**Self-driving disinfection robot: product brief**

**Who and why**
- Clinics, schools and offices need rooms misted daily without staff standing in the mist.
- An indoor robot carries disinfectant, drives a taught round, blows dry mist and returns to charge.
- Dealers sell and service it with hand tools.

**Mist**
- 16 litres carried; output adjustable to 2.4 l/h.
- Droplets below 10 µm, released at least 1.1 m above the floor.
- 3.4 hours per charge at full output; 5 hours at 1.4 l/h.

**Movement**
- Turns round in an 800 mm aisle.
- At most 420 mm wide and 1,450 mm high; at most 50 kg empty.
- Speed 1.2 m/s; ramps of 1:12; door sills of 10 mm on dry floors.

**Use and safety**
- 7 inch touch screen, centred at least 850 mm up.
- Its support takes a rearward pull of 150 N at the top.
- A 22 mm panel stop button (IEC 60947-5-1) cuts wheels and mist.
- Ramps and hard stops must not put liquid on the electrics.
- Tank and air filter come off without tools. The battery changes with the robot on its wheels.

**Fits our charging dock**
- Two contacts 40 mm apart, 139 mm above the floor; 29.2 V, 10 A.

**Surroundings**
- Indoors, damp floors, water-based disinfectant settling on everything.

**Making and cost**
- 500 a year; factory cost below €2,900.
- We are a sheet-metal and assembly shop. Our moulding press takes pieces up to 400 mm across, and tooling must pay back over 1,000 robots.

---

I start with weight. At 45 kg empty plus 16 kg of liquid, the robot weighs 598 N. A 1:12 ramp takes 50 N, and rolling resistance at 2% another 12 N. On a 160 mm tyre that is 62 N × 0.08 m / 2 = 2.5 N m a wheel. Starting uphill at 0.5 m/s² brings it to 3.7 N m.

**Turning in the aisle**

Two driven wheels turn the robot on the spot, so their place sets the aisle. With the axle 180 mm behind the middle of a 520 mm chassis, the front corner swings through 473 mm, a 946 mm circle. I put the axle in the middle, with a castor at each corner. The furthest point is then the head's lower rear corner, 341 mm out, and the circle is 682 mm.

Six wheels on a rigid chassis would leave the drive wheels hanging over a dip, so they are sprung by 10 mm each way. Four springs of 72 N and the wheels' own weight put about 350 N on the tyres. More would lift the front castors when the tank is empty, since only 441 − 350 = 91 N is left for all four, mostly at the rear. At full droop the springs give 52 N each and the tyres hold about 270 N. At a damp friction of 0.3 that is 81 N, still above the ramp's 62 N.

Each tyre stands 40 mm outboard of its guide posts, so 175 N makes a moment of 7 N m. Bush centres 36 mm apart answer with 194 N at top and bottom. Plain bushes at 0.15 friction would lose 58 N of a side's 144 N spring force, so the milled aluminium carriers run on ball bushes and hardened 12 mm posts.

For the drive I weigh geared motors against hub motors. A geared motor lies inboard of its wheel, where the battery should go. The carriers leave 148 mm between them, and a 316 × 140 × 90 mm battery in its tray needs 145 mm. So the motors go inside the wheels: a bought stator and magnet ring, 4 N m rated at 180 rpm, or 1.5 m/s, and 12 N m peak. Two 6003 bearings carry each rim on a fixed steel axle. With the axle clamp off, the wheel drops out through the floor.

The dock's 29.2 V suits eight lithium iron phosphate cells, but only 35 Ah of them fit the case. The robot turns home at 25% charge, and at 260 W for everything 25.6 V × 35 Ah × 0.75 lasts 2.6 hours. So I take seven denser nickel-manganese-cobalt cells in series, 50 Ah in the same case. They are full at 7 × 4.2 = 29.4 V, and the dock fills them to about 97%. Down to 25% that gives 25.2 V × 50 Ah × 0.72 = 907 Wh, or 3.5 hours.

**Sheet outside, mouldings where the liquid is**

The 520 mm shell is too long for the moulding press. It becomes laser-cut, folded steel, which needs no dedicated tools and serves the cost aim. Most of the shell is 1.2 mm. In 3 mm, those roughly 0.6 m² would add over 8 kg and break the 50 kg limit. Thickness goes where load enters: a 3 mm base plate, a 2.3 mm drive box welded below it and a 1.9 mm deck above.

A slot round the front gives the lidar its view. Its rear wall is 190 mm behind the lidar's axis, so the scan covers about 275 degrees. With 56 mm it would see about 216.

The atomizer's shells are full of bosses, seats and drafted walls, and at 340 mm they fit the press. If a tool costs €15,000, that is €15 a robot over 1,000. Folded stainless would need many welded seams wetted by disinfectant. ABS it is, with PVC for the pipe and outlets.

**Keeping the discs covered**

A pump and nozzles make wet spray. Ultrasonic discs at 1.7 MHz make droplets of about 3 µm by the capillary-wave formula, so I buy a submersible six-disc block rated at 2.4 l/h. It wants a steady, shallow cover of liquid, which 16 litres standing directly above it cannot give. The tank therefore feeds a small pool through a float valve that holds about 45 mm over the discs. The same spring valve shuts when the tank is lifted off.

The pool's edge is 32 mm above the liquid. On a 1:12 ramp the far end, 144 mm from the float, rises 12 mm. Braking at an estimated 1.6 m/s² adds 89 × 1.6 / 9.81 = 15 mm. Slosh can go over the edge, but a wall round the mist chamber returns it. An overflow lip stands 35 mm above the liquid, and its hose leads to the floor. Raised lips round the base's cable and hose holes and a sealed deck protect the chassis.

A blower pushes filtered air up an inlet beside the pool. Mist rises through a chimney in the tank into a 75 mm pipe and four arms. An O-ring lets the pipe turn and pull off by hand.

**Screen, cables and stop**

The screen needs height behind the tank. One 30 × 20 mm post would take the 150 N pull at about 90 MPa, but would bring all 78 N m into one spot of the thin deck. Two outer 40 × 30 × 1.5 mm tubes see about 20 MPa and weld to the deck's skirts, with a 3 mm brace behind each gusset. Under the deck, a 1.9 mm angle at each tube doubles sheet and skirt. The middle post carries the head's cables in a conduit.

Motor leads leave along a groove in each axle and hang in a bow that follows the suspension. Rear panel, bumper and basin have service loops. The hoses fall all the way and carry slack along the shell. The red button and a latching one, both on top of the head, each open the contactor that feeds drives and mist; the computer stays on.

**Building and servicing**

Hub motors are built first and clamped in their carriers. Drive box and tray are welded to the base plate, castors go on, then posts, wheels, springs and bridge. Electrics follow, then the welded shell, the deck with its frame, and the head. The atomizer goes on from its base upward, and battery and bumper close the front.

For a battery change, four M4 screws free the bumper and two M5 the keeper, all from below, and the battery slides forward. The deck is sealed with silicone, which must be cut to lift it; I accept that for a dry chassis.

**Where it stands against the brief**

- Liquid, 16 l: the volume fits, but strength is missed. I estimate first local yield at 151 to 168 N, at the shell's slot corners or the base plate's edge, against a 160 N load. That is no real margin. Both places must be stiffened. How the load runs past the slot into the base plate has to be worked out first, then the stiffeners sized and the sum repeated, before the test.
- Mist, 2.4 l/h and adjustable: the block's rating and the knob allow it, but some mist settles in the pipe, so the output at the arms is to be tested. Droplets, about 3 µm calculated: to be tested.
- Outlets: met, 1,254 mm at their lowest edge.
- Running time: not shown over the battery's life. A new one gives 907 / 260 = 3.5 hours before the robot turns home. At 1.4 l/h the 190 W mist block takes 79 W less, and 907 / 181 = 5.0 hours, with nothing to spare. But the 260 W are estimated, and a battery that has lost 5% gives only 3.3 and 4.8 hours. The draw must be measured, then lowered, or the pack must hold more, before release. Iron phosphate cells would give 2.6 and under 4 hours; the 47 Ah they need don't fit between carriers, slot, bumper and electrics. The pack's fit and protection are to be checked with its maker.
- Aisle: met, 682 mm. Width: met, 367 mm over the arms. Height: met, 1,278 mm.
- Empty mass: 45 kg estimated; to be weighed. That counts 8 kg for the battery, which its maker has to keep to, and leaves 5 kg for the stiffening, a ramp brake and any bigger battery.
- Speed: met, 1.5 m/s. Ramp: torque met. The climb takes 2.5 N m against 4 N m rated and its start 3.7 N m against 12 N m peak, or 2.7 and 4.0 N m if the stiffening brings the robot to 50 kg empty; to be tested empty, as I estimate that starting uphill lifts the front castors a little. Damp grip isn't assured: the full robot's start takes 92 to 100 N, against 105 N of grip, or 81 N at full droop. The drives' 0.5 m/s² must come below 0.2 m/s² there, and the grip be tested.
- Sill, 10 mm dry: to be tested. The rear castors, which carry more than the front ones, need about 160 N and the tyres grip with 210 N. If the stiffening put 5 kg over the rear castors, these would need about 210 N too, so weight added there must be kept well below that. But tyres starting against the edge need friction of 0.55, and I count on 0.6. Damp sills may need a run-up.
- Screen: met, centred at 962 mm.
- Frame pull, 150 N: to be tested. I estimate that the deck alone would yield locally from 108 N. At 150 N the doubling angles must take 1 − 108 / 150 = 28% of the load there; as thick as the deck, and welded to it and to the tubes, they should take about half. The empty robot tips at roughly 70 to 95 N, which limits a free pull but does not prove the frame. Feet far enough back to hold it would run into the dock. So that it can't fall on anyone, I have its drives set to stop when it is held back and, at rest, to give way at 50 N: with 9 N of rolling resistance the empty robot then rolls off at 59 N, while the full one, at up to 66 kg, needs only 54 − 13 = 41 N to stay on a ramp. This is to be tested, also at sills and with the stop pressed.
- Stop button: met, in a 22.3 mm hole on top of the head, 1,016 mm up. On the rear panel, at 188 mm, it would mean stooping. Between it and the antenna's dome fingers have 20 mm. Pressed on a ramp, though, it leaves nothing to hold the robot; the shorted motors only slow its roll. A brake that holds the ramp's 41 N and slips at 50 N isn't in the model yet and must be added.
- Liquid kept off the electrics: to be tested with slosh. The chamber gasket's squeeze, 4 mm foam in a 2.7 mm gap, depends on moulding accuracy.
- Tank and filter without tools: met, with two thumb screws and four magnets. Battery on its wheels: met.
- Dock: positions met, and the charge module's rating of 36 V and 15 A covers 29.2 V and 10 A. The contact studs' fit is to be tested.
- Damp and disinfectant: coatings and plastics to be tested.
- Cost: not costed, nor is it shown that the tools pay back over 1,000 robots; parts, labour and moulds must be priced before release. The folded shell, the few large moulds and the bought castors serve it. Brushing the edges that hands touch is bench labour still to be added. Fingers also have little room at the computer's plugs, so service with hand tools isn't shown: the reach must be tried, and the computer moved if it fails.

The model that follows doesn't have the stiffening for the tank's load yet. That holds up its release, because your target is missed. So do the missing ramp brake and the test of the yielding drives, because people could be hurt. Running time and cost, which aren't shown yet, hold it up too.

design.py (build123d, millimetres) builds the pieces and their assembly, and ends with product, the parts list, where each made piece names the folder of its shop programs. Its other words: bodies: what moves as one, the first standing still; joins: how the copies of a body hold; joints: a tree, each at 0 in the pose drawn; stops: copies that meet at the end of a range; followers: pushed along until they touch; rolls: how it runs on the floor; springs: their two ends; cables: drawn only; order: each copy with the way it comes from, and how far; show: about six seconds of the product at work; along: threaded on before the wire is fixed; carries: the load of its use; yearly: how many are made in a year; spec: the ratings, loads, sizes and flows of such a product; drives: what moves each axis; tools: tool points with their payload. Part 1 of 5:

FILE: design.py
"""Spray disinfection robot: a differential-drive chassis that carries an ultrasonic atomizer, a mist pipe and a head.

x is forward, y to the robot's left, z up; the origin lies on the floor midway between the drive wheels.
"""

import functools
import math
from itertools import pairwise

from build123d import *


# ---------------------------------------------------------------- sheet and fasteners
T_SKIN, T_PANEL, T_DECK, T_BOX, T_BASE, T_CLAMP = 1.21, 1.52, 1.9, 2.28, 3.04, 7.94  # stock gauges
T_ACRYLIC, T_GRILLE = 2, 0.91
BEND_R, BOX_BEND_R = 1.5, 2.5  # inside radii
RELIEF, CORNER_GAP = 1.5, 0.2  # where two bends meet
FLANGE = 22
EDGE_BREAK = 0.3  # brushed onto the cut edges that a hand meets, on pieces too large or limp for the tumbler
CLEAR = {3: 3.4, 4: 4.5, 5: 5.5, 6: 6.6}  # clearance holes
CLINCH = {3: 4.2, 4: 5.4, 5: 6.4}  # holes for self-clinching nuts
STANDOFF = {3: 4.2, 5: 7.1}  # holes for self-clinching standoffs
PANEL_PLAY = 0.4  # round a fitting in a powder-coated hole
PITCH = {3: 0.5, 4: 0.7, 5: 0.8, 6: 1, 8: 1.25}
BOSS_SCREW, BOSS_PILOT = 3.5, 2.8  # thread-forming screws in the mouldings

# ---------------------------------------------------------------- chassis
HALF_L, HALF_W = 260, 174
INSIDE_W = HALF_W - T_SKIN
BASE_Z = 95  # underside of the base plate, and the castors' height
BASE_TOP = BASE_Z + T_BASE
BASE_INSET, CORNER_R = 2.5, 14
SLOT_X, SLOT_Z0, SLOT_Z1 = 26, 207, 261  # the lidar's slot
BUMPER_SEAM, BUMPER_GAP = 234, 0.3
RAIL, RAIL_MAGNET = (312, 12), (280, 10, 1.5)  # it stiffens the slot's floor, and its magnet strip keeps the bumper's top edge quiet
RAIL_X, RAIL_Z = HALF_L - T_SKIN - RAIL_MAGNET[2], SLOT_Z0 - T_SKIN - RAIL[1] / 2
NOSE_Z, STEP_X, DECK_Z = 362, 157, 385
GUSSET_X, GUSSET_Z = -176, 430
DECK_SKIRT, DECK_TONGUE, DECK_PLAY = 38, 22, 0.3
DAM_X, DAM_H = 153.5, 10  # the nose turns up behind the deck's step, so that spills run off forward
SKIRT_END, BEAD = 151, (2.8, 5)  # width and depth of the sealant between deck and sides
BRACE_TOE, BRACE_TIP = GUSSET_X - 4, 3  # the frame's braces stand behind the gussets
SIDE_SCREW_X, SIDE_SCREW_Z = (-212, -173, -93), 359
NOSE_SCREW, BOND_SCREW_X = (171, 159), 144
SILL_SCREWS = [(x, y) for x in (-240, -125, 125) for y in (-161, 161)] + [(247, y) for y in (-120, -40, 40, 120)]  # the last four hold the bumper
WINDOW_Z, WINDOW, WINDOW_OPENING = 131, (80, 30), (54, 20)
SENSOR_SCREW_Y, SENSOR_STANDOFF, SENSOR_BOARD = 34, 10, 3
LIDAR_X, LIDAR_W, LIDAR_FOOT, LIDAR_H, LIDAR_SCREWS = 216, 58, 26, 46, 34

# ---------------------------------------------------------------- rear panel
REAR_SCREW_Y, REAR_SCREW_Z = 161, (122, 227, 332)
VENT_Z, VENT = 280, (176, 6)
SWITCH_AT, CHARGE_SOCKET_AT, SERVICE_SOCKET_AT = (0, 199), (-71, 188), (-105, 188)  # y, z
SOCKET_D, SOCKET_DEPTH = 16, 20  # GX16
SWITCH_BEZEL, SWITCH_BODY, SWITCH_DEPTH = (56, 36), (48, 30), 34
DOCK_Z, DOCK, DOCK_R = 122, (104, 72, 15), 6  # the charging block
CONTACT, CONTACT_R, CONTACT_AT, CONTACT_SUNK = (32, 20), 3.5, (20, 17), 2
DOCK_EYE_AT, DOCK_EYE_D = (15, -14), 10
DOCK_SCREW_X, DOCK_THREAD, DOCK_WINDOW = 42, 10, (58, 50)

# ---------------------------------------------------------------- castors
CASTOR_X, CASTOR_Y = 197, 141
CASTOR_D, CASTOR_W, CASTOR_TRAIL = 65, 24, 24
CASTOR_PLATE, CASTOR_HOLES, CASTOR_T, CASTOR_RACE, CASTOR_NECK = 60, 46, 2.5, 44, 13

# ---------------------------------------------------------------- drive box and suspension
BOX_HALF_L, BOX_HALF_W, BOX_Z = 104, 170, 26
BOX_FLOOR = BOX_Z + T_BOX
WELL_HALF_L, WELL_HALF_W, WELL_R = 90, 159, 25  # opening in the base plate
WHEEL_Y, WHEEL_D, TYRE_W, TYRE_EDGE = 126, 160, 45, 7
WHEEL_SLOT, AXLE_GAP = (166, 58), (52, 32)  # with its clamp off, a wheel drops through these
TRAVEL = 10  # each way
POST_X, POST_Y, POST_D, POST_THREAD = 50, 86, 12, 14  # hardened and ground shaft, h6
POST_FLATS, POST_GROOVE = (10, 6), (11.5, 1.1)  # for a spanner, and for a circlip DIN 471
POST_HOLE, POST_PILOT = 8, (7.96, 1.8)  # each end stands in a reamed hole
BUSH_D, BUSH_L = 19, 28  # linear ball bush KH 1228
BUSH_SEAT = BUSH_D - 0.02  # a press fit
BUFFER_D, BUFFER_BORE, BUFFER_L = 22, 11.5, 7
CARRIER, CARRIER_R, CLAMP_POCKET = (130, 24, 64), 5, (52, 24)
CARRIER_Z = BOX_FLOOR + BUFFER_L + TRAVEL
CARRIER_TOP = CARRIER_Z + CARRIER[2]
CLAMP_SCREW_X, CLAMP_L, CLAMP_THREAD, LEAD_SLOT = 15, 48, 14, (8, 19)
SPRING_D, SPRING_WIRE, SPRING_COILS = 20, 2, 14  # 2 N/mm
SPRING_FREE, SPRING_FITTED = 108, 72  # 72 N each, 350 N on the tyres: more would lift the empty robot's front castors
SPRING_SEAT, SLEEVE_D, SLEEVE_BORE = (22, 3), 15.5, 12.3
SLEEVE_L = (SPRING_FITTED - TRAVEL) / 2  # the sleeves of the two seats guide the spring, and meet as the bump stop
SPRING_Z = CARRIER_TOP + SPRING_SEAT[1]
POST_CLIP_Z = SPRING_Z + SPRING_FITTED + SPRING_SEAT[1]
BRIDGE_Z = BASE_TOP + 98  # underside
POST_L = BRIDGE_Z - BOX_FLOOR
BRIDGE_TOP = BRIDGE_Z + T_BOX
BRIDGE_HALF_L, BRIDGE_HALF_W, BRIDGE_FOOT = 106, 100, 27
GATE_X, GATE_W = 95, 146  # the battery passes between the bridge's two front legs
BRIDGE_STUD = (122, 87)
LOW_LANE, HIGH_LANE, INNER_LANE, OUTER_LANE = 189, 195.5, 104.5, 110  # z and y of the leads that are tied above the tyres
LIDAR_LANE, SENSOR_LANE, DRIVER_LANE = 102.5, 106.5, 110.5  # y of the three in the high lane
TIES, TIE, TIE_Y = ((-75, 1), (-25, 1), (32, 1), (75, 1), (32, -1)), (3.6, 1.2), (93, 113)  # x and side; band; inside of the loop

# ---------------------------------------------------------------- hub motor, along its own z from the tyre's middle outward
RIM_D, RIM_BORE, RIM_LEDGE = 134, 120, 117
MAGNET_BORE, MAGNET_W, STATOR_D, STACK_W, WINDING_W, STATOR_TEETH = 108, 22, 107, 20, 28, 27
STATOR_WEB, STATOR_WEB_D = 6, 66
COVER_D, COVER_T, COVER_SPIGOT, COVER_BOSS_D, COVER_HOLE = 140, 3.5, 2.5, 44, 29
COVER_SCREWS, COVER_PCD, COVER_THREAD = 6, 127, 8
BEARING_BORE, BEARING_D, BEARING_W, BEARING_RACE, BEARING_Z = 17, 35, 10, 22.8, 13.5  # 6003-2RS
BEARING_SEAT = BEARING_D - 0.015  # M7
AXLE_D, AXLE_FLATS = 22, 18
SLIDING_SEAT = BEARING_BORE - 0.01  # g6, for the outer bearing
AXLE_START = POST_Y - CARRIER[1] / 2 - WHEEL_Y
AXLE_SHOULDER, AXLE_END = -BEARING_Z - BEARING_W, BEARING_Z + BEARING_W - 0.2
GROOVE_W, GROOVE_FLOOR = 6, 2.5  # the motor lead's way, from end to end of the axle
NOTCH_W, NOTCH_Z = 7, -7  # the lead leaves the groove here, through an open notch in the stator's hub
KEY_W, KEY_L, KEY_Z, KEY_SUNK = 5, 10, 4.5, 3  # DIN 6885 A, opposite the groove
CLIP_Z, CLIP_T, CLIP_GROOVE = 12, 1, (16.2, 1.1)  # DIN 471: it holds stator and inner bearing, and the outer bearing floats 0.5 clear of it
ENCODER_RING, READER, READER_AT, READER_SCREW_X = (56, 5), (30, 12, 9.7), 23, 11
WEB_HOLE_AT, WEB_HOLE_D = (-20, 20), 6  # the reader's lead passes the stator's web here

# ---------------------------------------------------------------- battery and electrics
BATTERY, TRAY_H, TRAY_PLAY = (316, 140, 90), 16, 0.8  # with bumper and keeper off, it slides out forward
BATTERY_X, BATTERY_FRONT = BATTERY[0] / 2 - BRIDGE_HALF_L, BATTERY[0] - BRIDGE_HALF_L  # it stops on the bridge's rear leg
BATTERY_Z = BASE_TOP + T_PANEL
HANDLE, HANDLE_Z = (24, 100, 16), 64
BATTERY_PAD, PAD_AT = (120, 30, 8), (20, 50)  # two under the bridge, one on the keeper
KEEPER_X, KEEPER, KEEPER_PAD_Z, KEEPER_SCREW = BATTERY_FRONT + 6, (21, 130, 42), 25, (12.5, 50)
BATTERY_LEAD_Z, BATTERY_POLES = 168, {"plus": -27, "charge": -9, "data": 9, "minus": 27}
DRAWER_NOSE, DRAWER_FLANGE, DRAWER_BACK, DRAWER_STUD_Y = (72, 20, 14), (104, 26, 3), 9, 45  # the socket that the battery slides onto
PILLAR_H, PILLARS = 22, [(x, y) for x in (-88, 0) for y in (-36, 36)]
SHELF_X0, SHELF_X1, SHELF_HALF_W, SHELF_LIP = -213, 12, 148, 16
LEGS = [(-206, y) for y in (-135, 135)]  # under the shelf's rear corners
SHELF_Z = BRIDGE_Z + PILLAR_H
SHELF_TOP = SHELF_Z + T_BOX
SHELF_WINDOW_AT, SHELF_WINDOW, SHELF_WAY = (-158, 0), 76, 70  # the hole for the leads, and its grommet's bore
EAR, EAR_T = 12, 2  # the bought units' fixing flanges
# bought units: middle of the foot, size, and where the screws stand along a flange
DRIVER = ((185, 112, BASE_TOP), (98, 52, 44), (-32, 32))
FUSE = ((-160, -82, BASE_TOP), (26, 56, 26), (0,))
BUS_BLOCK = ((-180, 2, BASE_TOP), (56, 54, 24), (0,))
CONTACTOR = ((-160, 88, BASE_TOP), (44, 44, 46), (0,))
MIST_FUSE = ((-194, 78, BASE_TOP), (18, 30, 22), (0,))
CHARGE_MODULE = ((-198, -76, BASE_TOP), (34, 36, 22), (0,))
COMPUTER = ((-100, 92, SHELF_TOP), (110, 72, 42), (-30, 30))
BOOSTER = ((-165, -92, SHELF_TOP), (62, 74, 32), (0,))
BUCK = ((-44, -4, SHELF_TOP), (50, 52, 22), (0,))
BOARD_T, BOARD_MARGIN, PLUG_H = 1.6, 5, 7
PLUG_L = 40  # a USB, RJ45 or HDMI plug stands so far out of the computer
CONTROL_BOARD, CONTROL_AT, CONTROL_STANDOFF = (110, 80), (-45, -98), 10
CONTROL_PLUGS = {"supply": (-36, 31), "coil": (-4, 33), "driver": (12, 33), "computer": (32, 33),
                 "halt": (-44, 8), "dock": (-44, -1), "battery": (45, 8), "mist": (-30, -33), "left eye": (-6, -33), "right eye": (14, -33)}
DRAIN_COCK_AT, SPILL_AT, DRAIN_COCK_D = (-232, -54), (-232, 44), 12  # where the drain and the overflow leave
HOSE, HOSE_Z = (10, 7), (346, 337, 329, 325)  # the hoses fall all the way
HOSE_BOWS = ((-1, 15, -190), (1, 55, -200))  # each makes a bow along one side, from x to x, which is its slack
HOLDER_X, HOLDER_H = (-50, -130), 8

# ---------------------------------------------------------------- rear frame and head
TUBE_W, TUBE_D, TUBE_WALL, TUBE_R = 40, 30, 1.5, 2.5
MAST_W, MAST_D = 30, 20  # the middle upright
FRAME_X, FRAME_Z0, FRAME_TOP, FRAME_R = -HALF_L + TUBE_D / 2, 357, 907, 24
FRAME_FRONT = FRAME_X + TUBE_D / 2
UPRIGHT_L, MAST_L, CROSS_L = FRAME_TOP - TUBE_W - FRAME_Z0, FRAME_TOP - 2 * TUBE_W - FRAME_Z0, 2 * (HALF_W - TUBE_W)
WAY_D, CONDUIT_D, CONDUIT_WALL, CONDUIT_PROUD = 16.5, 16, 1.5, 5  # the head's cables run up the mast in a conduit
HEAD_HALF_W, HEAD_TOP = 104, 1016
HEAD_Z = FRAME_TOP + T_PANEL
CONDUIT_L = HEAD_Z - FRAME_Z0 + 2 * CONDUIT_PROUD
HEAD_FOOT_X, HEAD_TOP_X = (-325, -159), (-269, -194)
HEAD_SCREW_Y, HOOD_SCREW_X, HOOD_SCREW_Y = (-70, -30, 30, 70), (-288, -180), 91
FACE, EYE_Y, EYE_UP, EYE_D, LAMP_D = (204, 108), 44, 10, 52, 19
SCREEN, SCREEN_BODY, SCREEN_GLASS = (184, 108, 4), (168, 92, 16), (154, 86)
SCREEN_SCREW, SCREEN_CLAMP_W = (72, 18), 52
DOME_X, DOME_D, DOME_H = -231, 64, 46
DOME_BORE, DOME_ROOF, DOME_PCD, DOME_THREAD = 46, 4, 55, 8
START_AT, START_D = (-222, -72), 19
STOP_AT, STOP_HOLE, STOP_TRAVEL, STOP_DEPTH = (-222, 72), 22.3, 5, 47  # IEC 60947-5-1, 22 mm
SPEAKER_X, SPEAKER_W, SPEAKER_SCREWS, SPEAKER_H = -196, 40, 32, 18

# ---------------------------------------------------------------- atomizer, z from the seam between base and tank
ATOMIZER_X, SEAM_Z = -44, 530
CASE_L, CASE_W, BASE_H, TANK_H = 340, 332, 135, 221
CASE_R, CHEEK_R, WALL = 28, 9, 3
ROOT_R = WALL / 4  # at the roots of ribs and bosses
DRAFT = 1  # the walls lean by this from the seam
FOOT_D, FOOT_H = 26, SEAM_Z - BASE_H - DECK_Z
SCREWED_FEET = [(x, y) for x in (-120, 120) for y in (-125, 125)]
PLAIN_FEET = [(0, -140), (0, 0), (0, 140)]
GATE_POCKET_D, GATE_DOME_D = 10, 12  # the gate is sunk in the middle foot, clear of the deck, and a dome over it keeps the wall
COLUMNS, COLUMN_D = [(x, y) for x in (-72, 72) for y in (-104, 104)], (36, 24)  # they carry the basin and the tank
BASIN_SCREWS, STAYS = COLUMNS[::3], COLUMNS[1:3]  # two take the basin's screws, and two the tank's tie rods
STAY_D, STAY_TOP, STAY_ROOF = 24, 199, 4  # the rods pass the liquid in tubes, which end 22 above the 16 l level
STAY_L, THUMB_NUT, INSERT = 220, (24, 6), (7, 6, 12)
STAY_WASHER, STAY_WASHER_GAP = (14, 5.8, 1.5), 1.25  # it seals the tube, and is tight on its rod
BOSS_D, BOSS_H = 8, 11
BOSS_TOP = WALL - BASE_H + BOSS_H
CABLE_HOLE_AT, DRAIN_AT, OVERFLOW_AT, GROMMET_HOLE = (112, -76), (92, 46), (25, 75), 20
FLOOR_WAYS, WAY_LIP = [CABLE_HOLE_AT, DRAIN_AT, OVERFLOW_AT], 8
LEAD_HOLES, LEAD_D = [(0, -3), (0, 3)], 4  # in the cable grommet
DRIP_AT = (-42, 135)  # the lowest point of the mist block's lead
WEEP_HOLES, WEEP_D = [(-40, -40), (70, 0), DRIP_AT], 5  # a leak runs out onto the sealed deck
PANEL, PANEL_Z, PANEL_SUNK, PANEL_OPENING = (136, 92), -56, 0.4, (40, 76)
KNOB_D, KNOB_H, KNOB_GAP, LED_UP = 38, 20, 1, 31
POT_BUSH, POT_SHAFT, POT_FLAT, POT_L, POT_TAB = 7, 6, 4.5, 20, 7.8  # 16 mm potentiometer
KNOB_RECESS, KNOB_SCREW_Z = (16, 5), 11
GRILLE_Y, GRILLE_Z, GRILLE_SLOT, GRILLE_PITCH, GRILLE_SLOTS = 52, -66, (76, 3.5), 7, 6
MIDDLE_SLOT_L = 50  # a shorter grille stands between the two, behind the mast
GRILLE, GRILLE_UP, GRILLE_R, GRILLE_PLAY = (182, 96), 6, 4, 0.3  # the slots are in a flush plate that comes off with the filter
PULL_AT, PULL = (15, 46), (11, 7)  # its knob, from the middle of the slots
PULL_HOLE, PULL_ROOM = 5, 8
MAGNET, MAGNET_PITCH = (10, 1), (166, 60)  # glued in pockets of the grille's seat
FILTER, FILTER_R = (150, 78, 5), 3  # it fills the opening behind the grille
GAUGE, GAUGE_Z, GAUGE_LAP = (130, 16), 94, 5  # the level window
RECESS_X, RECESS_HALF_W, LEDGE_Z, GRIP_X, GRIP_Z = 150, 142, 208, -153, 170
FILLER, FILLER_R = (272, 256), 20
LID_REAR, LID_R, LID_LIP, LID_RIM, LID_PLAY = -166, 2, 12, 12, 1
LID_SEAL, LID_SEAL_GAP = (3, 6), 2.1  # foam tape round the lid's rim, squeezed by 30%
BREATHER_D, BREATHER_X = 4, -48  # lets air into the tank through the lid, under the collar
BREATHER_GROOVE, BREATHER_END = (6, 1.2), -62  # leads the air in under the rear of the collar's rim
TANK_FLOOR_Z, CEMENT = 12, 0.1
TANK_FLOOR_TOP = TANK_FLOOR_Z + WALL
FLOOR_RIB, FLOOR_RIB_ENDS = (2.2, 18), [*((1.45 * x, 1.45 * y) for x, y in COLUMNS), (-155, 50), (-155, -50)]  # from the chimney over the columns and through the cowl
TANK_WALL, TANK_RIM, GLUE_GAP = 3.5, 1.8, 0.6  # the floor stops in a rebate, bedded in gap-filling methacrylate
BELL_R, BELL_Z, CHIMNEY_R, CHIMNEY_TOP, LID_HOLE = 56, 65, 34.8, 232, 73.2
SPIGOT_D, SPIGOT_H, SPIGOT_BORE, SPIGOT_PLUG = 70.7, 40, 55, 12  # the pipe's seat on the chimney
SEAL_BORE, SEAL_CORD, SEAL_SEAT_D, SEAL_GROOVE = 67, 2, 67.5, (28.5, 31)  # O-ring 67 x 2, squeezed by 12%
BASIN_Z, BASIN_PLAY, BASIN_FLOOR = -5, 0.5, -107  # undersides; the liquid stands at -34, 32 under the pool's edge
BASIN_DECK, POOL_Z = BASIN_Z + WALL, BASIN_FLOOR + WALL
BASIN_X, BASIN_HALF_W, BASIN_R = (-64, 114), 62, 20
WEIR_X, WEIR_HALF_W, WEIR_R, RIB = (-124, 155), 83, 17.5, 2.5  # inside of the mist chamber's wall
OVERFLOW_Z = 1  # its lip, beside the middle of the pool, where braking and slopes hardly move the level
SNORKEL_Z = 40  # the air inlet's top
COWL_X, COWL_HALF_W, COWL_R, COWL_Z = (-117, -65), 34, 8, 56  # inside of the tank floor's cowl over it, which lets the tank seat one way only
MIST_BLOCK, BLOCK_EAR_R, BLOCK_LEAD_AT, BLOCK_SLEEVE = (112, 28), 63, (-23, 40), (9, 6)
DISCS, DISC_PCD, DISC_D, DISC_SUNK = 6, 76, 20, 3
GLAND_Z, GLAND_D = -20, 12  # the block's lead leaves the pool above the liquid, on the side away from the board
GLAND_SEAL, GLAND_SEAL_GAP, GLAND_NUT_H = (16, 12, 1.2), 1, 3.5
PIVOT_X, PIVOT_Z, TRUNNION, PIVOT_PLAY = 130, 3, (4, 26), 0.3  # the float's lever
LEVER_W, LEVER_T, LEVER_TAIL = 16, 3, 22
FLOAT_X, FLOAT_HALF_W, FLOAT_R, FLOAT_H, FLOAT_WALL, FLOAT_LID_T = (-75, -24), 28, 6, 39, 2, 1.5  # from the pivot; it lets the valve shut with about 45 mm over the discs
VALVE_X, VALVE_TRAVEL, NOZZLE_BORE, SEAT_Z = 141, 2, 5, TANK_FLOOR_TOP + 1.5
STEM_D, STEM_SHOULDER_D, STEM_L, VALVE_PAD, VALVE_HEAD_T = 3, 5, 39, (10, 2), 1.5
STEM_TIP_Z = PIVOT_Z - 0.5  # with the valve shut; it allows for the trunnions' play and the loaded basin's sag
VALVE_SPRING_D, VALVE_WIRE, VALVE_COILS, VALVE_FREE, VALVE_SHUT = 6.5, 0.4, 12, 21.5, 14  # 0.6 N on the seat
GUIDE_Z, GUIDE_FLANGE, GUIDE_HUB, GUIDE_POCKET, GUIDE_SCREW_Y = 24, (30, 3), (13, 16), 8, 11
LEVEL_SWITCH_AT, LEVEL_SWITCH_D, LEVEL_FLOATS = (94, -44), 8, (42, 76)
TAIL_BOSS, TAIL_SPIGOT, TAIL_COLLAR = (14.5, 9), (10, 8), (13, 2)  # barbed hose tails are cemented into bosses under the basin
TAIL_BARB, TAIL_L, TAIL_BORE = (8.2, 10), 16, 5
TAILS = [(DRAIN_AT, BASIN_FLOOR), (OVERFLOW_AT, BASIN_Z)]  # the bosses' roots
BLOWER_X, BLOWER_Y, BLOWER_R, BLOWER_T, BLOWER_SNOUT, BLOWER_EAR = -77, 25, 47, 33, (44, 50), 38
GASKET_T, GASKET_GAP, GASKET_W = 4, 2.7, 8
BLOWER_Z = BASIN_Z - GASKET_GAP - BLOWER_SNOUT[1]
AIR_INLET_AT, AIR_INLET = (BLOWER_X - BLOWER_T / 2, 0), (29, 40)
BRACKET_SCREWS = [(-62, 0), (-62, 50)]
MIST_BOARD, MIST_AT = (100, 70), (0, -115)  # beside the pool
MIST_PLUGS = {"supply": (30, 26), "link": (8, 28), "blower": (-30, 28),
              "block": (32, -26), "knob": (8, -28), "lamp": (-8, -28), "level": (-26, -28)}

# ---------------------------------------------------------------- mist pipe
PIPE_D, PIPE_WALL, PIPE_Z = 75, 2.2, SEAM_Z + LEDGE_Z + WALL  # DIN 8062, as are the arms
PIPE_SOCKET, PIPE_SOCKET_L, PIPE_LEAD_IN = 71, (64, 14), (0.6, 6)  # both ends are bored; the foot leads the O-ring in
COLLAR_D, COLLAR_H, COLLAR_NECK = 116, 35, 6
COLLAR_WALL = 4
HUB_TOP, HUB_H, HUB_SPIGOT, HUB_BORE, HUB_ROOF = 1252, 60, 12, 54, 5
ARMS, ARM_D, ARM_WALL, ARM_HOLE, ARM_RISE, ARM_TURN = 4, 25, 1.5, 25.4, 14, 60
ARM_DROP, ARM_START, ARM_REACH = 31, 26, 186  # the arms' axes meet this far under the top; from there along an arm
PIPE_L = HUB_TOP - HUB_H - PIPE_Z

UP, DOWN, AHEAD, BACK = (0, 0, 1), (0, 0, -1), (1, 0, 0), (-1, 0, 0)
ON_FOOT = (Align.CENTER, Align.CENTER, Align.MIN)
HANGING = (Align.CENTER, Align.CENTER, Align.MAX)
FLIP = Rot(180, 0, 0)
SIDES = (1, -1)  # left, right


# ================================================================ places
def facing(point, normal):
    """A place whose z is the normal and whose y points up, as far as it can."""
    normal = Vector(normal).normalized()
    across = Vector(UP).cross(normal)
    return Location(Plane(point, across if across.length > 1e-6 else AHEAD, normal))


def level(points, z, normal=UP):
    return [facing((x, y, z), normal) for x, y in points]


def within(frames, places):
    return [frame * place for frame in frames for place in places]


def behind(places, grip):
    """Where the nuts of screws sit."""
    return within(places, [Pos(0, 0, -grip) * FLIP])


def corners(length, width):
    return [(x * length / 2, y * width / 2) for x in SIDES for y in SIDES]


def ring_of(count, radius, start=0):
    turns = [math.radians(start + 360 * k / count) for k in range(count)]
    return [(radius * math.cos(a), radius * math.sin(a)) for a in turns]


def shifted(points, by):
    return [(x + by[0], y + by[1]) for x, y in points]


def board_holes(size):
    return corners(size[0] - 2 * BOARD_MARGIN, size[1] - 2 * BOARD_MARGIN)


def unit_screws(*units):
    return [facing((x + dx, y + side * (size[1] + EAR) / 2, z + EAR_T), UP) for (x, y, z), size, row in units for side in SIDES for dx in row]


def rear(y, z):
    return facing((-HALF_L, y, z), BACK)


def slope(end):
    """The middle of the head's rear (0) or front (1) face."""
    foot, top = Vector(HEAD_FOOT_X[end], 0, HEAD_Z), Vector(HEAD_TOP_X[end], 0, HEAD_TOP)
    return facing((foot + top) / 2, (top - foot).rotate(Axis.Y, 90 if end else -90))


def case_wall(way, z):
    """A place on the atomizer's front (1) or rear (-1) wall, which leans by its draft."""
    lean = math.tan(math.radians(DRAFT))
    return facing((way * (CASE_L / 2 - abs(z) * lean), 0, z), (way, 0, math.copysign(lean, z)))


def lever_swings():
    """Degrees from level until the lever's neck lies on the pool's edge, and until its tail lies on the basin's deck."""
    above, neck = PIVOT_Z - BASIN_DECK, PIVOT_X - BASIN_X[1]
    drop = math.acos(LEVER_T / math.hypot(neck, above)) - math.atan2(neck, above)
    rise = math.asin(above / math.hypot(LEVER_TAIL, LEVER_T)) - math.atan2(LEVER_T, LEVER_TAIL)
    return math.degrees(drop), math.degrees(rise)


HALVES = [Rot(0, 0, 0), Rot(0, 0, 180)]  # the right drive is the left one turned about
WHEELS = within(HALVES, [facing((0, WHEEL_Y, WHEEL_D / 2), (0, 1, 0))])
HUB_ENDS = [Rot(0, 0, 0), Rot(0, 180, 0)]
CARRIERS = within(HALVES, [Pos(0, POST_Y, CARRIER_Z)])
POSTS = [(x, side * POST_Y) for side in SIDES for x in (-POST_X, POST_X)]
CASTORS = level(corners(2 * CASTOR_X, 2 * CASTOR_Y), BASE_Z)
CASTOR_STUDS = within(CASTORS, level(corners(CASTOR_HOLES, CASTOR_HOLES), T_BASE, DOWN))
SHELL_SCREWS = level(SILL_SCREWS, BASE_Z, DOWN)
BRIDGE_STUDS = level(corners(2 * BRIDGE_STUD[0], 2 * BRIDGE_STUD[1]), BASE_Z)
KEEPER_SCREWS = level([(KEEPER_X + KEEPER_SCREW[0], side * KEEPER_SCREW[1]) for side in SIDES], BASE_Z, DOWN)
DRAWER_AT = facing((-BRIDGE_HALF_L - T_BOX, 0, BATTERY_LEAD_Z), BACK)
DRAWER_STUDS = level([(side * DRAWER_STUD_Y, 0) for side in SIDES], -T_BOX)
DRIVER_NUTS = unit_screws(DRIVER)
DRIVER_STUDS = within(DRIVER_NUTS, [Pos(0, 0, -EAR_T - T_BASE)])  # flush, as a castor lies under one
BASE_UNIT_SCREWS, SHELF_UNIT_SCREWS = unit_screws(FUSE, BUS_BLOCK, CONTACTOR, MIST_FUSE, CHARGE_MODULE), unit_screws(COMPUTER, BOOSTER, BUCK)
SIDE_SCREWS = [facing((x, side * HALF_W, SIDE_SCREW_Z), (0, side, 0)) for side in SIDES for x in SIDE_SCREW_X]
NOSE_SCREWS = level([(NOSE_SCREW[0], side * NOSE_SCREW[1]) for side in SIDES], NOSE_Z + T_DECK)
BRACES = [Pos(0, side * (HALF_W - TUBE_R - T_BASE / 2), 0) for side in SIDES]
DOUBLER_X = sum(SIDE_SCREW_X[:2]) / 2  # midway between two side screws, so that one angle serves both sides
BOND_SCREW = level([(BOND_SCREW_X, 0)], DECK_Z)
REAR_SCREWS = [rear(side * REAR_SCREW_Y, z) for side in SIDES for z in REAR_SCREW_Z]
WINDOW_AT = facing((HALF_L, 0, WINDOW_Z), AHEAD)
SENSOR_STANDOFFS = within([WINDOW_AT], level([(side * SENSOR_SCREW_Y, 0) for side in SIDES], 0, DOWN))
LIDAR_AT = Pos(LIDAR_X, 0, SLOT_Z0)
LIDAR_HOLES = level(corners(LIDAR_SCREWS, LIDAR_SCREWS), -T_SKIN, DOWN)
DOCK_AT = rear(0, DOCK_Z)
CONTACTS = [(side * CONTACT_AT[0], CONTACT_AT[1]) for side in SIDES]
DOCK_EYES = [(side * DOCK_EYE_AT[0], DOCK_EYE_AT[1]) for side in SIDES]
DOCK_SCREWS = level([(side * DOCK_SCREW_X, 0) for side in SIDES], -T_PANEL, DOWN)
CONTROL_STANDOFFS = level(shifted(board_holes(CONTROL_BOARD), CONTROL_AT), SHELF_Z)
CONTROL_BOARD_AT = Pos(*CONTROL_AT, SHELF_Z + CONTROL_STANDOFF)
FACE_AT, SCREEN_AT = slope(1), slope(0)
EYES = level([(side * EYE_Y, EYE_UP) for side in SIDES], 0)
HEAD_SCREWS = level([(FRAME_X, y) for y in HEAD_SCREW_Y], HEAD_Z)
HOOD_SCREWS = level([(x, side * HOOD_SCREW_Y) for side in SIDES for x in HOOD_SCREW_X], FRAME_TOP, DOWN)
DOME_AT = Pos(DOME_X, 0, HEAD_TOP)
DOME_SCREWS = level(ring_of(3, DOME_PCD / 2), -T_SKIN, DOWN)
SPEAKER_HOLES = corners(SPEAKER_SCREWS, SPEAKER_SCREWS)
SPEAKER_STUDS = level(shifted(SPEAKER_HOLES, (SPEAKER_X, 0)), FRAME_TOP)
ATOMIZER = Pos(ATOMIZER_X, 0, SEAM_Z)
FOOT_SCREWS = level(SCREWED_FEET, WALL - BASE_H - FOOT_H)
GROMMETS = level(shifted(FLOOR_WAYS, (ATOMIZER_X, 0)), DECK_Z)
PANEL_SEAT = case_wall(1, PANEL_Z) * Pos(0, 0, -PANEL_SUNK)
KNOB_AT = PANEL_SEAT * Pos(0, 0, T_ACRYLIC + KNOB_GAP)
KNOB_SCREW = facing((0, KNOB_D / 2, KNOB_SCREW_Z), (0, 1, 0))
DISC_PLACES = ring_of(DISCS, DISC_PCD / 2, 30)
BLOCK_EARS = ring_of(2, BLOCK_EAR_R, 135)
GLAND_AT = facing((BLOCK_LEAD_AT[0], BASIN_HALF_W + WALL, BASIN_Z), (0, 1, 0)) * Rot(DRAFT, 0, 0) * Pos(0, GLAND_Z - BASIN_Z)
GRILLE_SEAT = case_wall(-1, GRILLE_Z) * Pos(0, 0, -T_GRILLE)
MAGNETS = shifted(corners(*MAGNET_PITCH), (0, GRILLE_UP))
PIVOT_BLOCKS = [(PIVOT_X, side * (LEVER_W / 2 + PIVOT_PLAY + WALL / 2)) for side in SIDES]
FLOAT_DROP, FLOAT_RISE = lever_swings()
FLOAT_SHUT = FLOAT_DROP + math.degrees(math.atan2(PIVOT_Z - STEM_TIP_Z, VALVE_X - PIVOT_X))  # from the dry pool until the valve seats
VALVE_LIFT = PIVOT_Z - STEM_TIP_Z + (VALVE_X - PIVOT_X) * math.tan(math.radians(FLOAT_DROP)) + STEM_D / 2 * (1 / math.cos(math.radians(FLOAT_DROP)) - 1)  # with the pool dry
VALVE_HEAD_Z = SEAT_Z + VALVE_PAD[1] - STEM_TIP_Z  # from the stem's tip
VALVE_SPRING_Z, VALVE_FITTED = VALVE_HEAD_Z + VALVE_HEAD_T, VALVE_SHUT - VALVE_LIFT
VALVE_STOP_Z, GUIDE_ROOF = VALVE_SPRING_Z + VALVE_SHUT - VALVE_TRAVEL, STEM_TIP_Z + VALVE_SPRING_Z + VALVE_SHUT - GUIDE_Z
GUIDE_HOLES = [(0, side * GUIDE_SCREW_Y) for side in SIDES]
MIST_SCREWS = shifted(board_holes(MIST_BOARD), MIST_AT)
MIST_BOARD_AT = Pos(*MIST_AT, BOSS_TOP)
BLOWER_AT = facing((BLOWER_X, BLOWER_Y, BLOWER_Z), BACK)
BLOWER_EARS = [(side * BLOWER_EAR, -side * BLOWER_EAR) for side in SIDES]
HUB_AT = Pos(ATOMIZER_X, 0, HUB_TOP) * Rot(0, 0, ARM_TURN)
ARM_AXES = [Rot(0, 0, 360 * k / ARMS) * Pos(0, 0, -ARM_DROP) * Rot(0, 90 - ARM_RISE, 0) for k in range(ARMS)]


# ================================================================ features
def bent_section(plane, line, t, radius=BEND_R):
    """A bent sheet seen along its bends. The metal lies to the left of the line, which gives its sharp corners."""
    line = [Vector(point) for point in line]
    lefts = [(b - a).normalized().rotate(Axis.Z, 90) for a, b in pairwise(line)]
    mitres = [lefts[0], *((a + b) / (1 + a.dot(b)) for a, b in pairwise(lefts)), lefts[-1]]
    other = [point + mitre * t for point, mitre in zip(line, mitres)]
    turns_left = [a.cross(b).Z > 0 for a, b in pairwise(lefts)]
    with BuildSketch(plane) as section:
        with BuildLine():
            FilletPolyline(*line, radius=[radius + t * left for left in turns_left])
            FilletPolyline(*other, radius=[radius + t * (not left) for left in turns_left])
            Line(line[0], other[0])
            Line(line[-1], other[-1])
        make_face()
    return section.sketch


def outline(plane, points):
    with BuildSketch(plane) as sketch:
        with BuildLine():
            Polyline(*points, close=True)
        make_face()
    return sketch.sketch


def rounded(plane, size, radius, at=((0, 0),)):
    with BuildSketch(plane) as sketch:
        with Locations(*at):
            RectangleRounded(size[0], size[1], radius)
    return sketch.sketch


def across(y):
    """The side view's plane at y; extrusions run from it toward the right side."""
    return Plane.XZ.offset(-y)


def height(z):
    return Plane.XY.offset(z)


def turn(half_section, at=((0, 0),), mode=Mode.ADD):
    """A round feature from its (radius, z) outline."""
    for x, y in at:
        revolve(outline(Plane((x, y, 0), AHEAD, (0, -1, 0)), half_section), Axis((x, y, 0), UP), mode=mode)


def block(xs, ys, zs, mode=Mode.ADD):
    with Locations(tuple(sum(span) / 2 for span in (xs, ys, zs))):
        Box(*(abs(b - a) for a, b in (xs, ys, zs)), mode=mode)


def rod(d, z0, z1, at=((0, 0),), mode=Mode.ADD):
    with Locations(*[(x, y, (z0 + z1) / 2) for x, y in at]):
        Cylinder(d / 2, abs(z1 - z0), mode=mode)


def pierce(places, d, reach=8):
    """Holes through whatever lies within reach of each place."""
    with Locations(*places):
        Cylinder(d / 2, 2 * reach, mode=Mode.SUBTRACT)


def drill_point(d):
    return d / 2 / math.tan(math.radians(59))


def tap_drill(d):
    return round(d - PITCH[d] + 0.01, 1)


def tap_drill_depth(d, thread):
    return thread + 3 * PITCH[d]


def blind_hole(places, d, depth):
    """Drilled along -z of each place, ending in the drill's point."""
    with Locations(*places):
        Cylinder(d / 2, depth, align=HANGING, mode=Mode.SUBTRACT)
        with Locations((0, 0, -depth)):
            Cone(0, d / 2, drill_point(d), align=HANGING, mode=Mode.SUBTRACT)


def tapped_hole(places, d, thread):
    blind_hole(places, tap_drill(d), tap_drill_depth(d, thread))
    with Locations(*places):
        Cylinder(d / 2, thread, align=HANGING, mode=Mode.SUBTRACT)


def lean(length):
    return length * math.tan(math.radians(DRAFT))


def drafted_pin(d, z0, z1, at, mode=Mode.ADD):
    """A moulded boss or cored hole, d across at z0 and narrowing toward z1."""
    turn([(0, z0), (d / 2, z0), (d / 2 - lean(abs(z1 - z0)), z1), (0, z1)], at, mode)


def drafted(xs, half_w, radius, z0, z1, mode=Mode.ADD):
    """A moulded pad or pocket with round corners, of these sizes at z0 and narrowing toward z1."""
    extrude(rounded(height(z0), (xs[1] - xs[0], 2 * half_w), radius, [(sum(xs) / 2, 0)]), abs(z1 - z0), UP if z1 > z0 else DOWN, taper=DRAFT, mode=mode)


def blend_roots(piece, *heights, radius=ROOT_R):
    """Rounds the inside corners of a moulding that lie at these heights."""
    fillet([edge for z in heights for edge in piece.edges().filter_by_position(Axis.Z, z - 0.01, z + 0.01) if edge.is_interior], radius)


def cove(x, z, half_w, radius):
    """Rounds the root of a drafted wall that hangs from a face at z, along its front at x."""
    leg = 2 * radius
    with BuildSketch(Plane.XZ.shift_origin((x, 0, z))) as section:
        Polygon((0, 0), (leg, 0), (leg, 1), (-1, 1), (-1, -leg), (-lean(leg), -leg), align=None)
        fillet(section.vertices().sort_by_distance((0, 0, 0))[0], radius)
    extrude(section.sketch, half_w, both=True)


def cut_edges(piece, outside):
    """The cut edges of a sheet piece, round holes apart, on the side that lies nearest to a point and runs on round the bends."""
    faces = piece.faces()
    skin = [min(faces, key=lambda face: face.distance_to(outside))]
    for face in skin:
        for edge in face.edges().filter_by(GeomType.LINE):
            skin += [other for other in faces if other not in skin and edge in other.edges() and other.normal_at(edge @ 0.5).dot(face.normal_at(edge @ 0.5)) > 0.999]
    edges = [edge for face in skin for edge in face.edges() if not edge.is_closed]
    return ShapeList(edge for edge in edges if edges.count(edge) == 1)


def open_tray(half_l, half_w, z0, z1, t, radius):
    """A floor with four walls, whose corners close for welding."""
    zone = radius + t
    flat_l, flat_w = half_l - zone - RELIEF, half_w - zone - RELIEF
    extrude(bent_section(Plane.YZ, [(-half_w, z1), (-half_w, z0), (half_w, z0), (half_w, z1)], t, radius), flat_l, both=True)
    extrude(bent_section(Plane.XZ, [(-half_l, z1), (-half_l, z0), (half_l, z0), (half_l, z1)], t, radius), flat_w, both=True)
    for side in SIDES:
        block((-half_l, half_l), (side * half_w, side * (half_w - t)), (z0 + zone + RELIEF, z1))
        block((side * half_l, side * (half_l - t)), (t + CORNER_GAP - half_w, half_w - t - CORNER_GAP), (z0 + zone + RELIEF, z1))


# ================================================================ chassis
def make_base_plate(brushed=True):
    with BuildPart() as plate:
        extrude(rounded(height(BASE_Z), (2 * (HALF_L - BASE_INSET), 2 * (HALF_W - BASE_INSET)), CORNER_R), T_BASE)
        extrude(rounded(height(BASE_Z), (2 * WELL_HALF_L, 2 * WELL_HALF_W), WELL_R), T_BASE, mode=Mode.SUBTRACT)
        pierce(CASTOR_STUDS + BRIDGE_STUDS, 6)
        pierce(SHELL_SCREWS, CLEAR[4])
        pierce(level(LEGS, BASE_Z), 5)
        pierce(BASE_UNIT_SCREWS, CLINCH[4])
        pierce(DRIVER_STUDS, 4)
        pierce(KEEPER_SCREWS, CLEAR[5])
        pierce(level([DRAIN_COCK_AT, SPILL_AT], BASE_Z), DRAIN_COCK_D + 0.4)
        if brushed:
            chamfer(cut_edges(plate, (CASTOR_X, 0, BASE_Z)), EDGE_BREAK)
    return plate.part


def make_drive_box(brushed=True):
    with BuildPart() as box:
        open_tray(BOX_HALF_L, BOX_HALF_W, BOX_Z, BASE_Z, T_BOX, BOX_BEND_R)
        extrude(rounded(height(BOX_Z), WHEEL_SLOT, 8, [(0, side * WHEEL_Y) for side in SIDES]), T_BOX, mode=Mode.SUBTRACT)
        extrude(rounded(height(BOX_Z), AXLE_GAP, 4, [(0, side * POST_Y) for side in SIDES]), T_BOX, mode=Mode.SUBTRACT)
        pierce(level(POSTS, BOX_Z), POST_HOLE)
        if brushed:
            chamfer(cut_edges(box, (0, 0, BOX_Z)).group_by(Axis.Z)[0].filter_by_position(Axis.X, -WELL_HALF_L, WELL_HALF_L), EDGE_BREAK)  # the wheels' slots
            chamfer([edge for edge in box.edges().filter_by(Axis.Z).group_by(SortBy.LENGTH)[-1] if abs(edge.center().X) > BOX_HALF_L - EDGE_BREAK], EDGE_BREAK)  # the corners
    return box.part


def make_battery_tray():  # the battery's slide, welded across the base plate's opening
    half_w, top = BATTERY[1] / 2 + TRAY_PLAY + T_PANEL, BASE_TOP + TRAY_H
    with BuildPart() as tray:
        channel = [(-half_w, top), (-half_w, BASE_TOP), (half_w, BASE_TOP), (half_w, top)]
        extrude(bent_section(Plane.YZ.offset(BATTERY_X), channel, T_PANEL), BATTERY[0] / 2 - 2, both=True)
    return tray.part


def make_battery_keeper():  # its pad presses the battery onto its socket
    foot, width, tall = KEEPER
    with BuildPart() as keeper:
        angle = [(KEEPER_X, BASE_TOP + tall), (KEEPER_X, BASE_TOP), (KEEPER_X + foot, BASE_TOP)]
        extrude(bent_section(Plane.XZ, angle, T_DECK), width / 2, both=True)
        pierce(KEEPER_SCREWS, CLINCH[5])
    return keeper.part


def make_bridge():  # it ties the posts, holds the battery down and carries the shelf
    toe = BRIDGE_HALF_L + BRIDGE_FOOT
    with BuildPart() as bridge:
        hat = [(-toe, BASE_TOP), (-BRIDGE_HALF_L, BASE_TOP), (-BRIDGE_HALF_L, BRIDGE_Z), (BRIDGE_HALF_L, BRIDGE_Z), (BRIDGE_HALF_L, BASE_TOP), (toe, BASE_TOP)]
        extrude(bent_section(Plane.XZ, hat, T_BOX, BOX_BEND_R), BRIDGE_HALF_W, both=True)
        extrude(rounded(height(BASE_TOP), (2 * (toe - GATE_X), GATE_W), 5, [(toe, 0)]), BRIDGE_TOP - BASE_TOP, mode=Mode.SUBTRACT)
        extrude(rounded(Plane(DRAWER_AT), [size + 1 for size in DRAWER_NOSE], 3), -T_BOX, mode=Mode.SUBTRACT)
        pierce(within([DRAWER_AT], DRAWER_STUDS), 4)
        pierce(level(POSTS, BRIDGE_Z), POST_HOLE)
        pierce(level(PILLARS, BRIDGE_Z), STANDOFF[5])
        pierce(level([(x, side * (TIE_Y[0] - TIE[1] / 2)) for x, side in TIES], BRIDGE_Z), 5)
        pierce(BRIDGE_STUDS, CLEAR[6])
    return bridge.part


def make_shelf():
    lip = SHELF_Z + SHELF_LIP
    with BuildPart() as shelf:
        channel = [(-SHELF_HALF_W, lip), (-SHELF_HALF_W, SHELF_Z), (SHELF_HALF_W, SHELF_Z), (SHELF_HALF_W, lip)]
        extrude(bent_section(Plane.YZ.offset(SHELF_X0), channel, T_BOX, BOX_BEND_R), SHELF_X1 - SHELF_X0, AHEAD)
        pierce(level([SHELF_WINDOW_AT], SHELF_Z), SHELF_WINDOW)
        pierce(level(PILLARS + LEGS, SHELF_Z), CLEAR[5])
        pierce(SHELF_UNIT_SCREWS, CLINCH[4])
        pierce(CONTROL_STANDOFFS, STANDOFF[3])
    return shelf.part


def make_battery_pad():
    with BuildPart() as pad:
        extrude(rounded(Plane.XY, BATTERY_PAD, 5), BATTERY_PAD[2])
    return pad.part

def make_left_side(brushed=True):
    zone = BEND_R + T_SKIN
    tail = -HALF_L + T_PANEL  # the rear panel lies on the rear flange
    x0, z0, z1, post = tail + zone, BASE_TOP + zone, FRAME_Z0 - 0.5, FRAME_FRONT + 0.5
    with BuildPart() as side:
        with BuildSketch(across(HALF_W)) as wall:
            Polygon((x0 + RELIEF, z0), (BUMPER_SEAM, z0), (BUMPER_SEAM, SLOT_Z0), (SLOT_X, SLOT_Z0), (SLOT_X, SLOT_Z1), (HALF_L, SLOT_Z1),
                    (HALF_L, NOSE_Z), (STEP_X, NOSE_Z), (STEP_X, DECK_Z), (GUSSET_X, DECK_Z), (post, GUSSET_Z), (post, z1), (x0, z1),
                    (x0, z0 + RELIEF), (x0 + RELIEF, z0 + RELIEF), align=None)
            fillet([v for v in wall.vertices() if v.X == HALF_L or (v.X, v.Y) == (STEP_X, DECK_Z)], zone)
            fillet([v for v in wall.vertices() if v.X == SLOT_X], BEND_R)
            fillet([v for v in wall.vertices() if (v.X, v.Y) == (GUSSET_X, DECK_Z)], 30)
        extrude(amount=T_SKIN)
        sill = [(HALF_W - FLANGE, BASE_TOP), (HALF_W, BASE_TOP), (HALF_W, BASE_TOP + FLANGE)]
        extrude(bent_section(Plane.YZ.offset(x0 + RELIEF), sill, T_SKIN), BUMPER_SEAM - x0 - RELIEF, AHEAD)
        jamb = [(tail + FLANGE, HALF_W), (tail, HALF_W), (tail, HALF_W - FLANGE)]
        extrude(bent_section(height(z0 + RELIEF), jamb, T_SKIN), z1 - z0 - RELIEF, UP)
        block((-BOX_HALF_L, BOX_HALF_L), (0, WELL_HALF_W + 1), (BASE_TOP, z0), Mode.SUBTRACT)  # it passes the wheel
        pierce(SHELL_SCREWS + REAR_SCREWS, CLINCH[4])
        pierce(SIDE_SCREWS, CLEAR[4])
        if brushed:
            chamfer(cut_edges(side, (0, HALF_W, SLOT_Z0)), EDGE_BREAK)
    return side.part


def make_right_side(brushed=True):
    with BuildPart() as side:
        add(make_left_side(brushed).mirror(Plane.XZ))
    return side.part


def make_bumper(brushed=True):  # screwed from below, it is the door of the front bay
    z0, z1, end = BASE_TOP + BEND_R + T_SKIN, SLOT_Z0 - T_SKIN - BUMPER_GAP, BUMPER_SEAM + BUMPER_GAP
    with BuildPart() as bumper:
        wrap = [(end, -HALF_W), (HALF_L, -HALF_W), (HALF_L, HALF_W), (end, HALF_W)]
        extrude(bent_section(height(z0), wrap, T_SKIN, CORNER_R), z1 - z0, UP)
        sill = [(HALF_L - FLANGE, BASE_TOP), (HALF_L, BASE_TOP), (HALF_L, BASE_TOP + FLANGE)]
        extrude(bent_section(Plane.XZ, sill, T_SKIN), HALF_W - FLANGE - CORNER_R, both=True)
        extrude(rounded(Plane(WINDOW_AT), WINDOW_OPENING, 3), -T_SKIN, mode=Mode.SUBTRACT)
        pierce(SENSOR_STANDOFFS, STANDOFF[3])
        pierce(SHELL_SCREWS, CLINCH[4])
        if brushed:
            chamfer(cut_edges(bumper, (HALF_L, 0, WINDOW_Z + WINDOW[1])), EDGE_BREAK)
    return bumper.part


def make_slot_floor(brushed=True):
    with BuildPart() as floor:
        extrude(bent_section(Plane.XZ, [(BUMPER_SEAM, SLOT_Z0), (SLOT_X, SLOT_Z0), (SLOT_X, SLOT_Z1)], T_SKIN), INSIDE_W, both=True)
        block((BUMPER_SEAM, HALF_L), (-HALF_W, HALF_W), (SLOT_Z0 - T_SKIN, SLOT_Z0))  # it roofs the bumper
        fillet(floor.edges().filter_by(Axis.Z).group_by(Axis.X)[-1], CORNER_R + T_SKIN)
        pierce(within([LIDAR_AT], LIDAR_HOLES), CLEAR[3])
        pierce([LIDAR_AT], WAY_D)
        if brushed:
            chamfer([edge for z in (SLOT_Z0, SLOT_Z0 - T_SKIN) for edge in cut_edges(floor, (STEP_X, 0, z)) if edge.center().X > BUMPER_SEAM + RELIEF], EDGE_BREAK)
    return floor.part


def make_front_rail():
    with BuildPart() as rail:
        extrude(rounded(Plane.XY, RAIL, 1.5), -T_BASE)
    return rail.part


def make_nose():
    with BuildPart() as nose:
        wrap = [(SLOT_X - T_SKIN, SLOT_Z1), (HALF_L, SLOT_Z1), (HALF_L, NOSE_Z), (DAM_X, NOSE_Z), (DAM_X, NOSE_Z + DAM_H)]
        extrude(bent_section(Plane.XZ, wrap, T_SKIN), INSIDE_W, both=True)
        pierce(NOSE_SCREWS, CLINCH[4])
    return nose.part


def make_sensor_window():
    with BuildPart() as window:
        extrude(rounded(Plane.XY, WINDOW, 2), T_ACRYLIC)
    return window.part


def make_rear_panel(brushed=True):
    face, z1 = Plane(rear(0, 0)), FRAME_Z0 - 0.5
    with BuildPart() as panel:
        extrude(rounded(face, (2 * INSIDE_W, z1 - BASE_TOP), 2, [(0, (z1 + BASE_TOP) / 2)]), -T_PANEL)
        with BuildSketch(Plane(rear(0, VENT_Z))):
            SlotOverall(*VENT)
        with BuildSketch(Plane(rear(*SWITCH_AT))):
            Rectangle(*(size + PANEL_PLAY for size in SWITCH_BODY))
        with BuildSketch(Plane(DOCK_AT * Pos(0, 4))):
            RectangleRounded(*DOCK_WINDOW, 4)
        extrude(amount=-T_PANEL, mode=Mode.SUBTRACT)
        pierce([rear(*CHARGE_SOCKET_AT), rear(*SERVICE_SOCKET_AT)], SOCKET_D + PANEL_PLAY)
        pierce(REAR_SCREWS + within([DOCK_AT], DOCK_SCREWS), CLEAR[4])
        if brushed:
            chamfer(cut_edges(panel, (-HALF_L, 0, SLOT_Z1)), EDGE_BREAK)
    return panel.part


def make_charging_block():
    with BuildPart() as dock:
        extrude(rounded(Plane.XY, DOCK, DOCK_R), DOCK[2])
        chamfer(dock.edges().group_by(Axis.Z)[-1], 1)
        extrude(rounded(height(DOCK[2]), [size + 0.3 for size in CONTACT], CONTACT_R, CONTACTS), -CONTACT_SUNK, mode=Mode.SUBTRACT)
        pierce(level(CONTACTS, 0), CLEAR[4], DOCK[2])
        pierce(level(DOCK_EYES, 0), DOCK_EYE_D, DOCK[2])
        tapped_hole(within(DOCK_SCREWS, [Pos(0, 0, -T_PANEL)]), 4, DOCK_THREAD)
    return dock.part


def make_charging_contact():
    with BuildPart() as contact:
        extrude(rounded(Plane.XY, CONTACT, CONTACT_R), T_BASE)
        Hole(4 / 2)  # for a flush stud
    return contact.part


# ================================================================ suspension and hub motors
POST_FLANK = POST_CLIP_Z + CLIP_T - BOX_FLOOR  # the spring presses the circlip up against this side of its groove


def make_post():  # it keeps its spring when the bridge is off
    r, root, foot, top = POST_D / 2, POST_GROOVE[0] / 2, -POST_PILOT[1], POST_L + POST_PILOT[1]
    with BuildPart() as post:
        rod(POST_PILOT[0], foot, top)
        chamfer(post.edges().filter_by(GeomType.CIRCLE), 0.3)
        turn([(0, 0), (r - 0.5, 0), (r, 0.5), (r, POST_L - 0.5), (r - 0.5, POST_L), (0, POST_L)])
        turn([(root, POST_FLANK - POST_GROOVE[1]), (r, POST_FLANK - POST_GROOVE[1]), (r, POST_FLANK), (root, POST_FLANK)], mode=Mode.SUBTRACT)
        for side in SIDES:
            block((side * POST_FLATS[0] / 2, side * r), (-r, r), (POST_L - POST_FLATS[1], POST_L), Mode.SUBTRACT)
        tapped_hole([Pos(0, 0, foot) * FLIP, Pos(0, 0, top)], 6, POST_THREAD)
    return post.part


def make_spring_seat():
    with BuildPart() as seat:
        rod(SLEEVE_D, 0, SPRING_SEAT[1] + SLEEVE_L)
        chamfer(seat.edges().group_by(Axis.Z)[-1], 0.4)
        rod(SPRING_SEAT[0], 0, SPRING_SEAT[1])
        Hole(SLEEVE_BORE / 2)
    return seat.part


def make_tube(d, bore, length):
    with BuildPart() as tube:
        Cylinder(d / 2, length, align=ON_FOOT)
        Hole(bore / 2)
    return tube.part


def make_rebound_buffer():
    return make_tube(BUFFER_D, BUFFER_BORE, BUFFER_L)


def make_spring():
    return make_tube(SPRING_D, SPRING_D - 2 * SPRING_WIRE, SPRING_FITTED)


AXLE_SEAT = WHEEL_D / 2 + AXLE_FLATS / 2 - CARRIER_Z  # depth of the carrier's slot
CLAMP_Z = WHEEL_D / 2 - AXLE_D / 2 - CARRIER_Z  # the clamp lies on the axle and clears the carrier
CLAMP_HOLES = [(side * CLAMP_SCREW_X, 0) for side in SIDES]


def make_carrier():
    with BuildPart() as carrier:
        extrude(rounded(Plane.XY, CARRIER, CARRIER_R), CARRIER[2])
        Box(CLAMP_POCKET[0], CARRIER[1], CLAMP_POCKET[1], align=ON_FOOT, mode=Mode.SUBTRACT)
        Box(AXLE_FLATS + 0.06, CARRIER[1], AXLE_SEAT, align=ON_FOOT, mode=Mode.SUBTRACT)
        with BuildSketch():
            with Locations((0, -CARRIER[1] / 2)):
                SlotOverall(2 * LEAD_SLOT[1], LEAD_SLOT[0], rotation=90)
        extrude(amount=CARRIER[2], mode=Mode.SUBTRACT)
        r, top = BUSH_SEAT / 2, CARRIER[2]
        turn([(0, 0), (r + 0.4, 0), (r, 0.4), (r, top - 0.4), (r + 0.4, top), (0, top)], [(side * POST_X, 0) for side in SIDES], Mode.SUBTRACT)
        tapped_hole(level(CLAMP_HOLES, CLAMP_POCKET[1], DOWN), 6, CLAMP_THREAD)
    return carrier.part


def make_axle_clamp():
    with BuildPart() as clamp:
        extrude(rounded(Plane.XY, (CLAMP_L, CARRIER[1]), 4), -T_CLAMP)
        pierce(level(CLAMP_HOLES, 0), CLEAR[6])
    return clamp.part


def make_axle():
    r, seat_r, end_r, flat = AXLE_D / 2, BEARING_BORE / 2, SLIDING_SEAT / 2, AXLE_FLATS / 2
    held = (AXLE_START, AXLE_START + CARRIER[1])
    with BuildPart() as axle:
        turn([(0, AXLE_START), (r - 0.5, AXLE_START), (r, AXLE_START + 0.5), (r, AXLE_SHOULDER), (seat_r, AXLE_SHOULDER),
              (seat_r, CLIP_Z), (end_r, CLIP_Z), (end_r, AXLE_END - 0.8), (end_r - 0.8, AXLE_END), (0, AXLE_END)])
        for side in SIDES:
            block((side * flat, side * r), (-r, r), held, Mode.SUBTRACT)
        block((-r, r), (flat, r), held, Mode.SUBTRACT)
        block((-GROOVE_W / 2, GROOVE_W / 2), (GROOVE_FLOOR, r), (AXLE_START, AXLE_END), Mode.SUBTRACT)
        with BuildSketch(across(KEY_SUNK - seat_r)):
            with Locations((0, KEY_Z)):
                SlotOverall(KEY_L, KEY_W, rotation=90)
        extrude(amount=r, mode=Mode.SUBTRACT)
        root, flank = CLIP_GROOVE[0] / 2, CLIP_Z + CLIP_GROOVE[1]
        turn([(root, CLIP_Z), (r, CLIP_Z), (r, flank), (root, flank)], mode=Mode.SUBTRACT)
    return axle.part


COVER_HOLES = ring_of(COVER_SCREWS, COVER_PCD / 2)
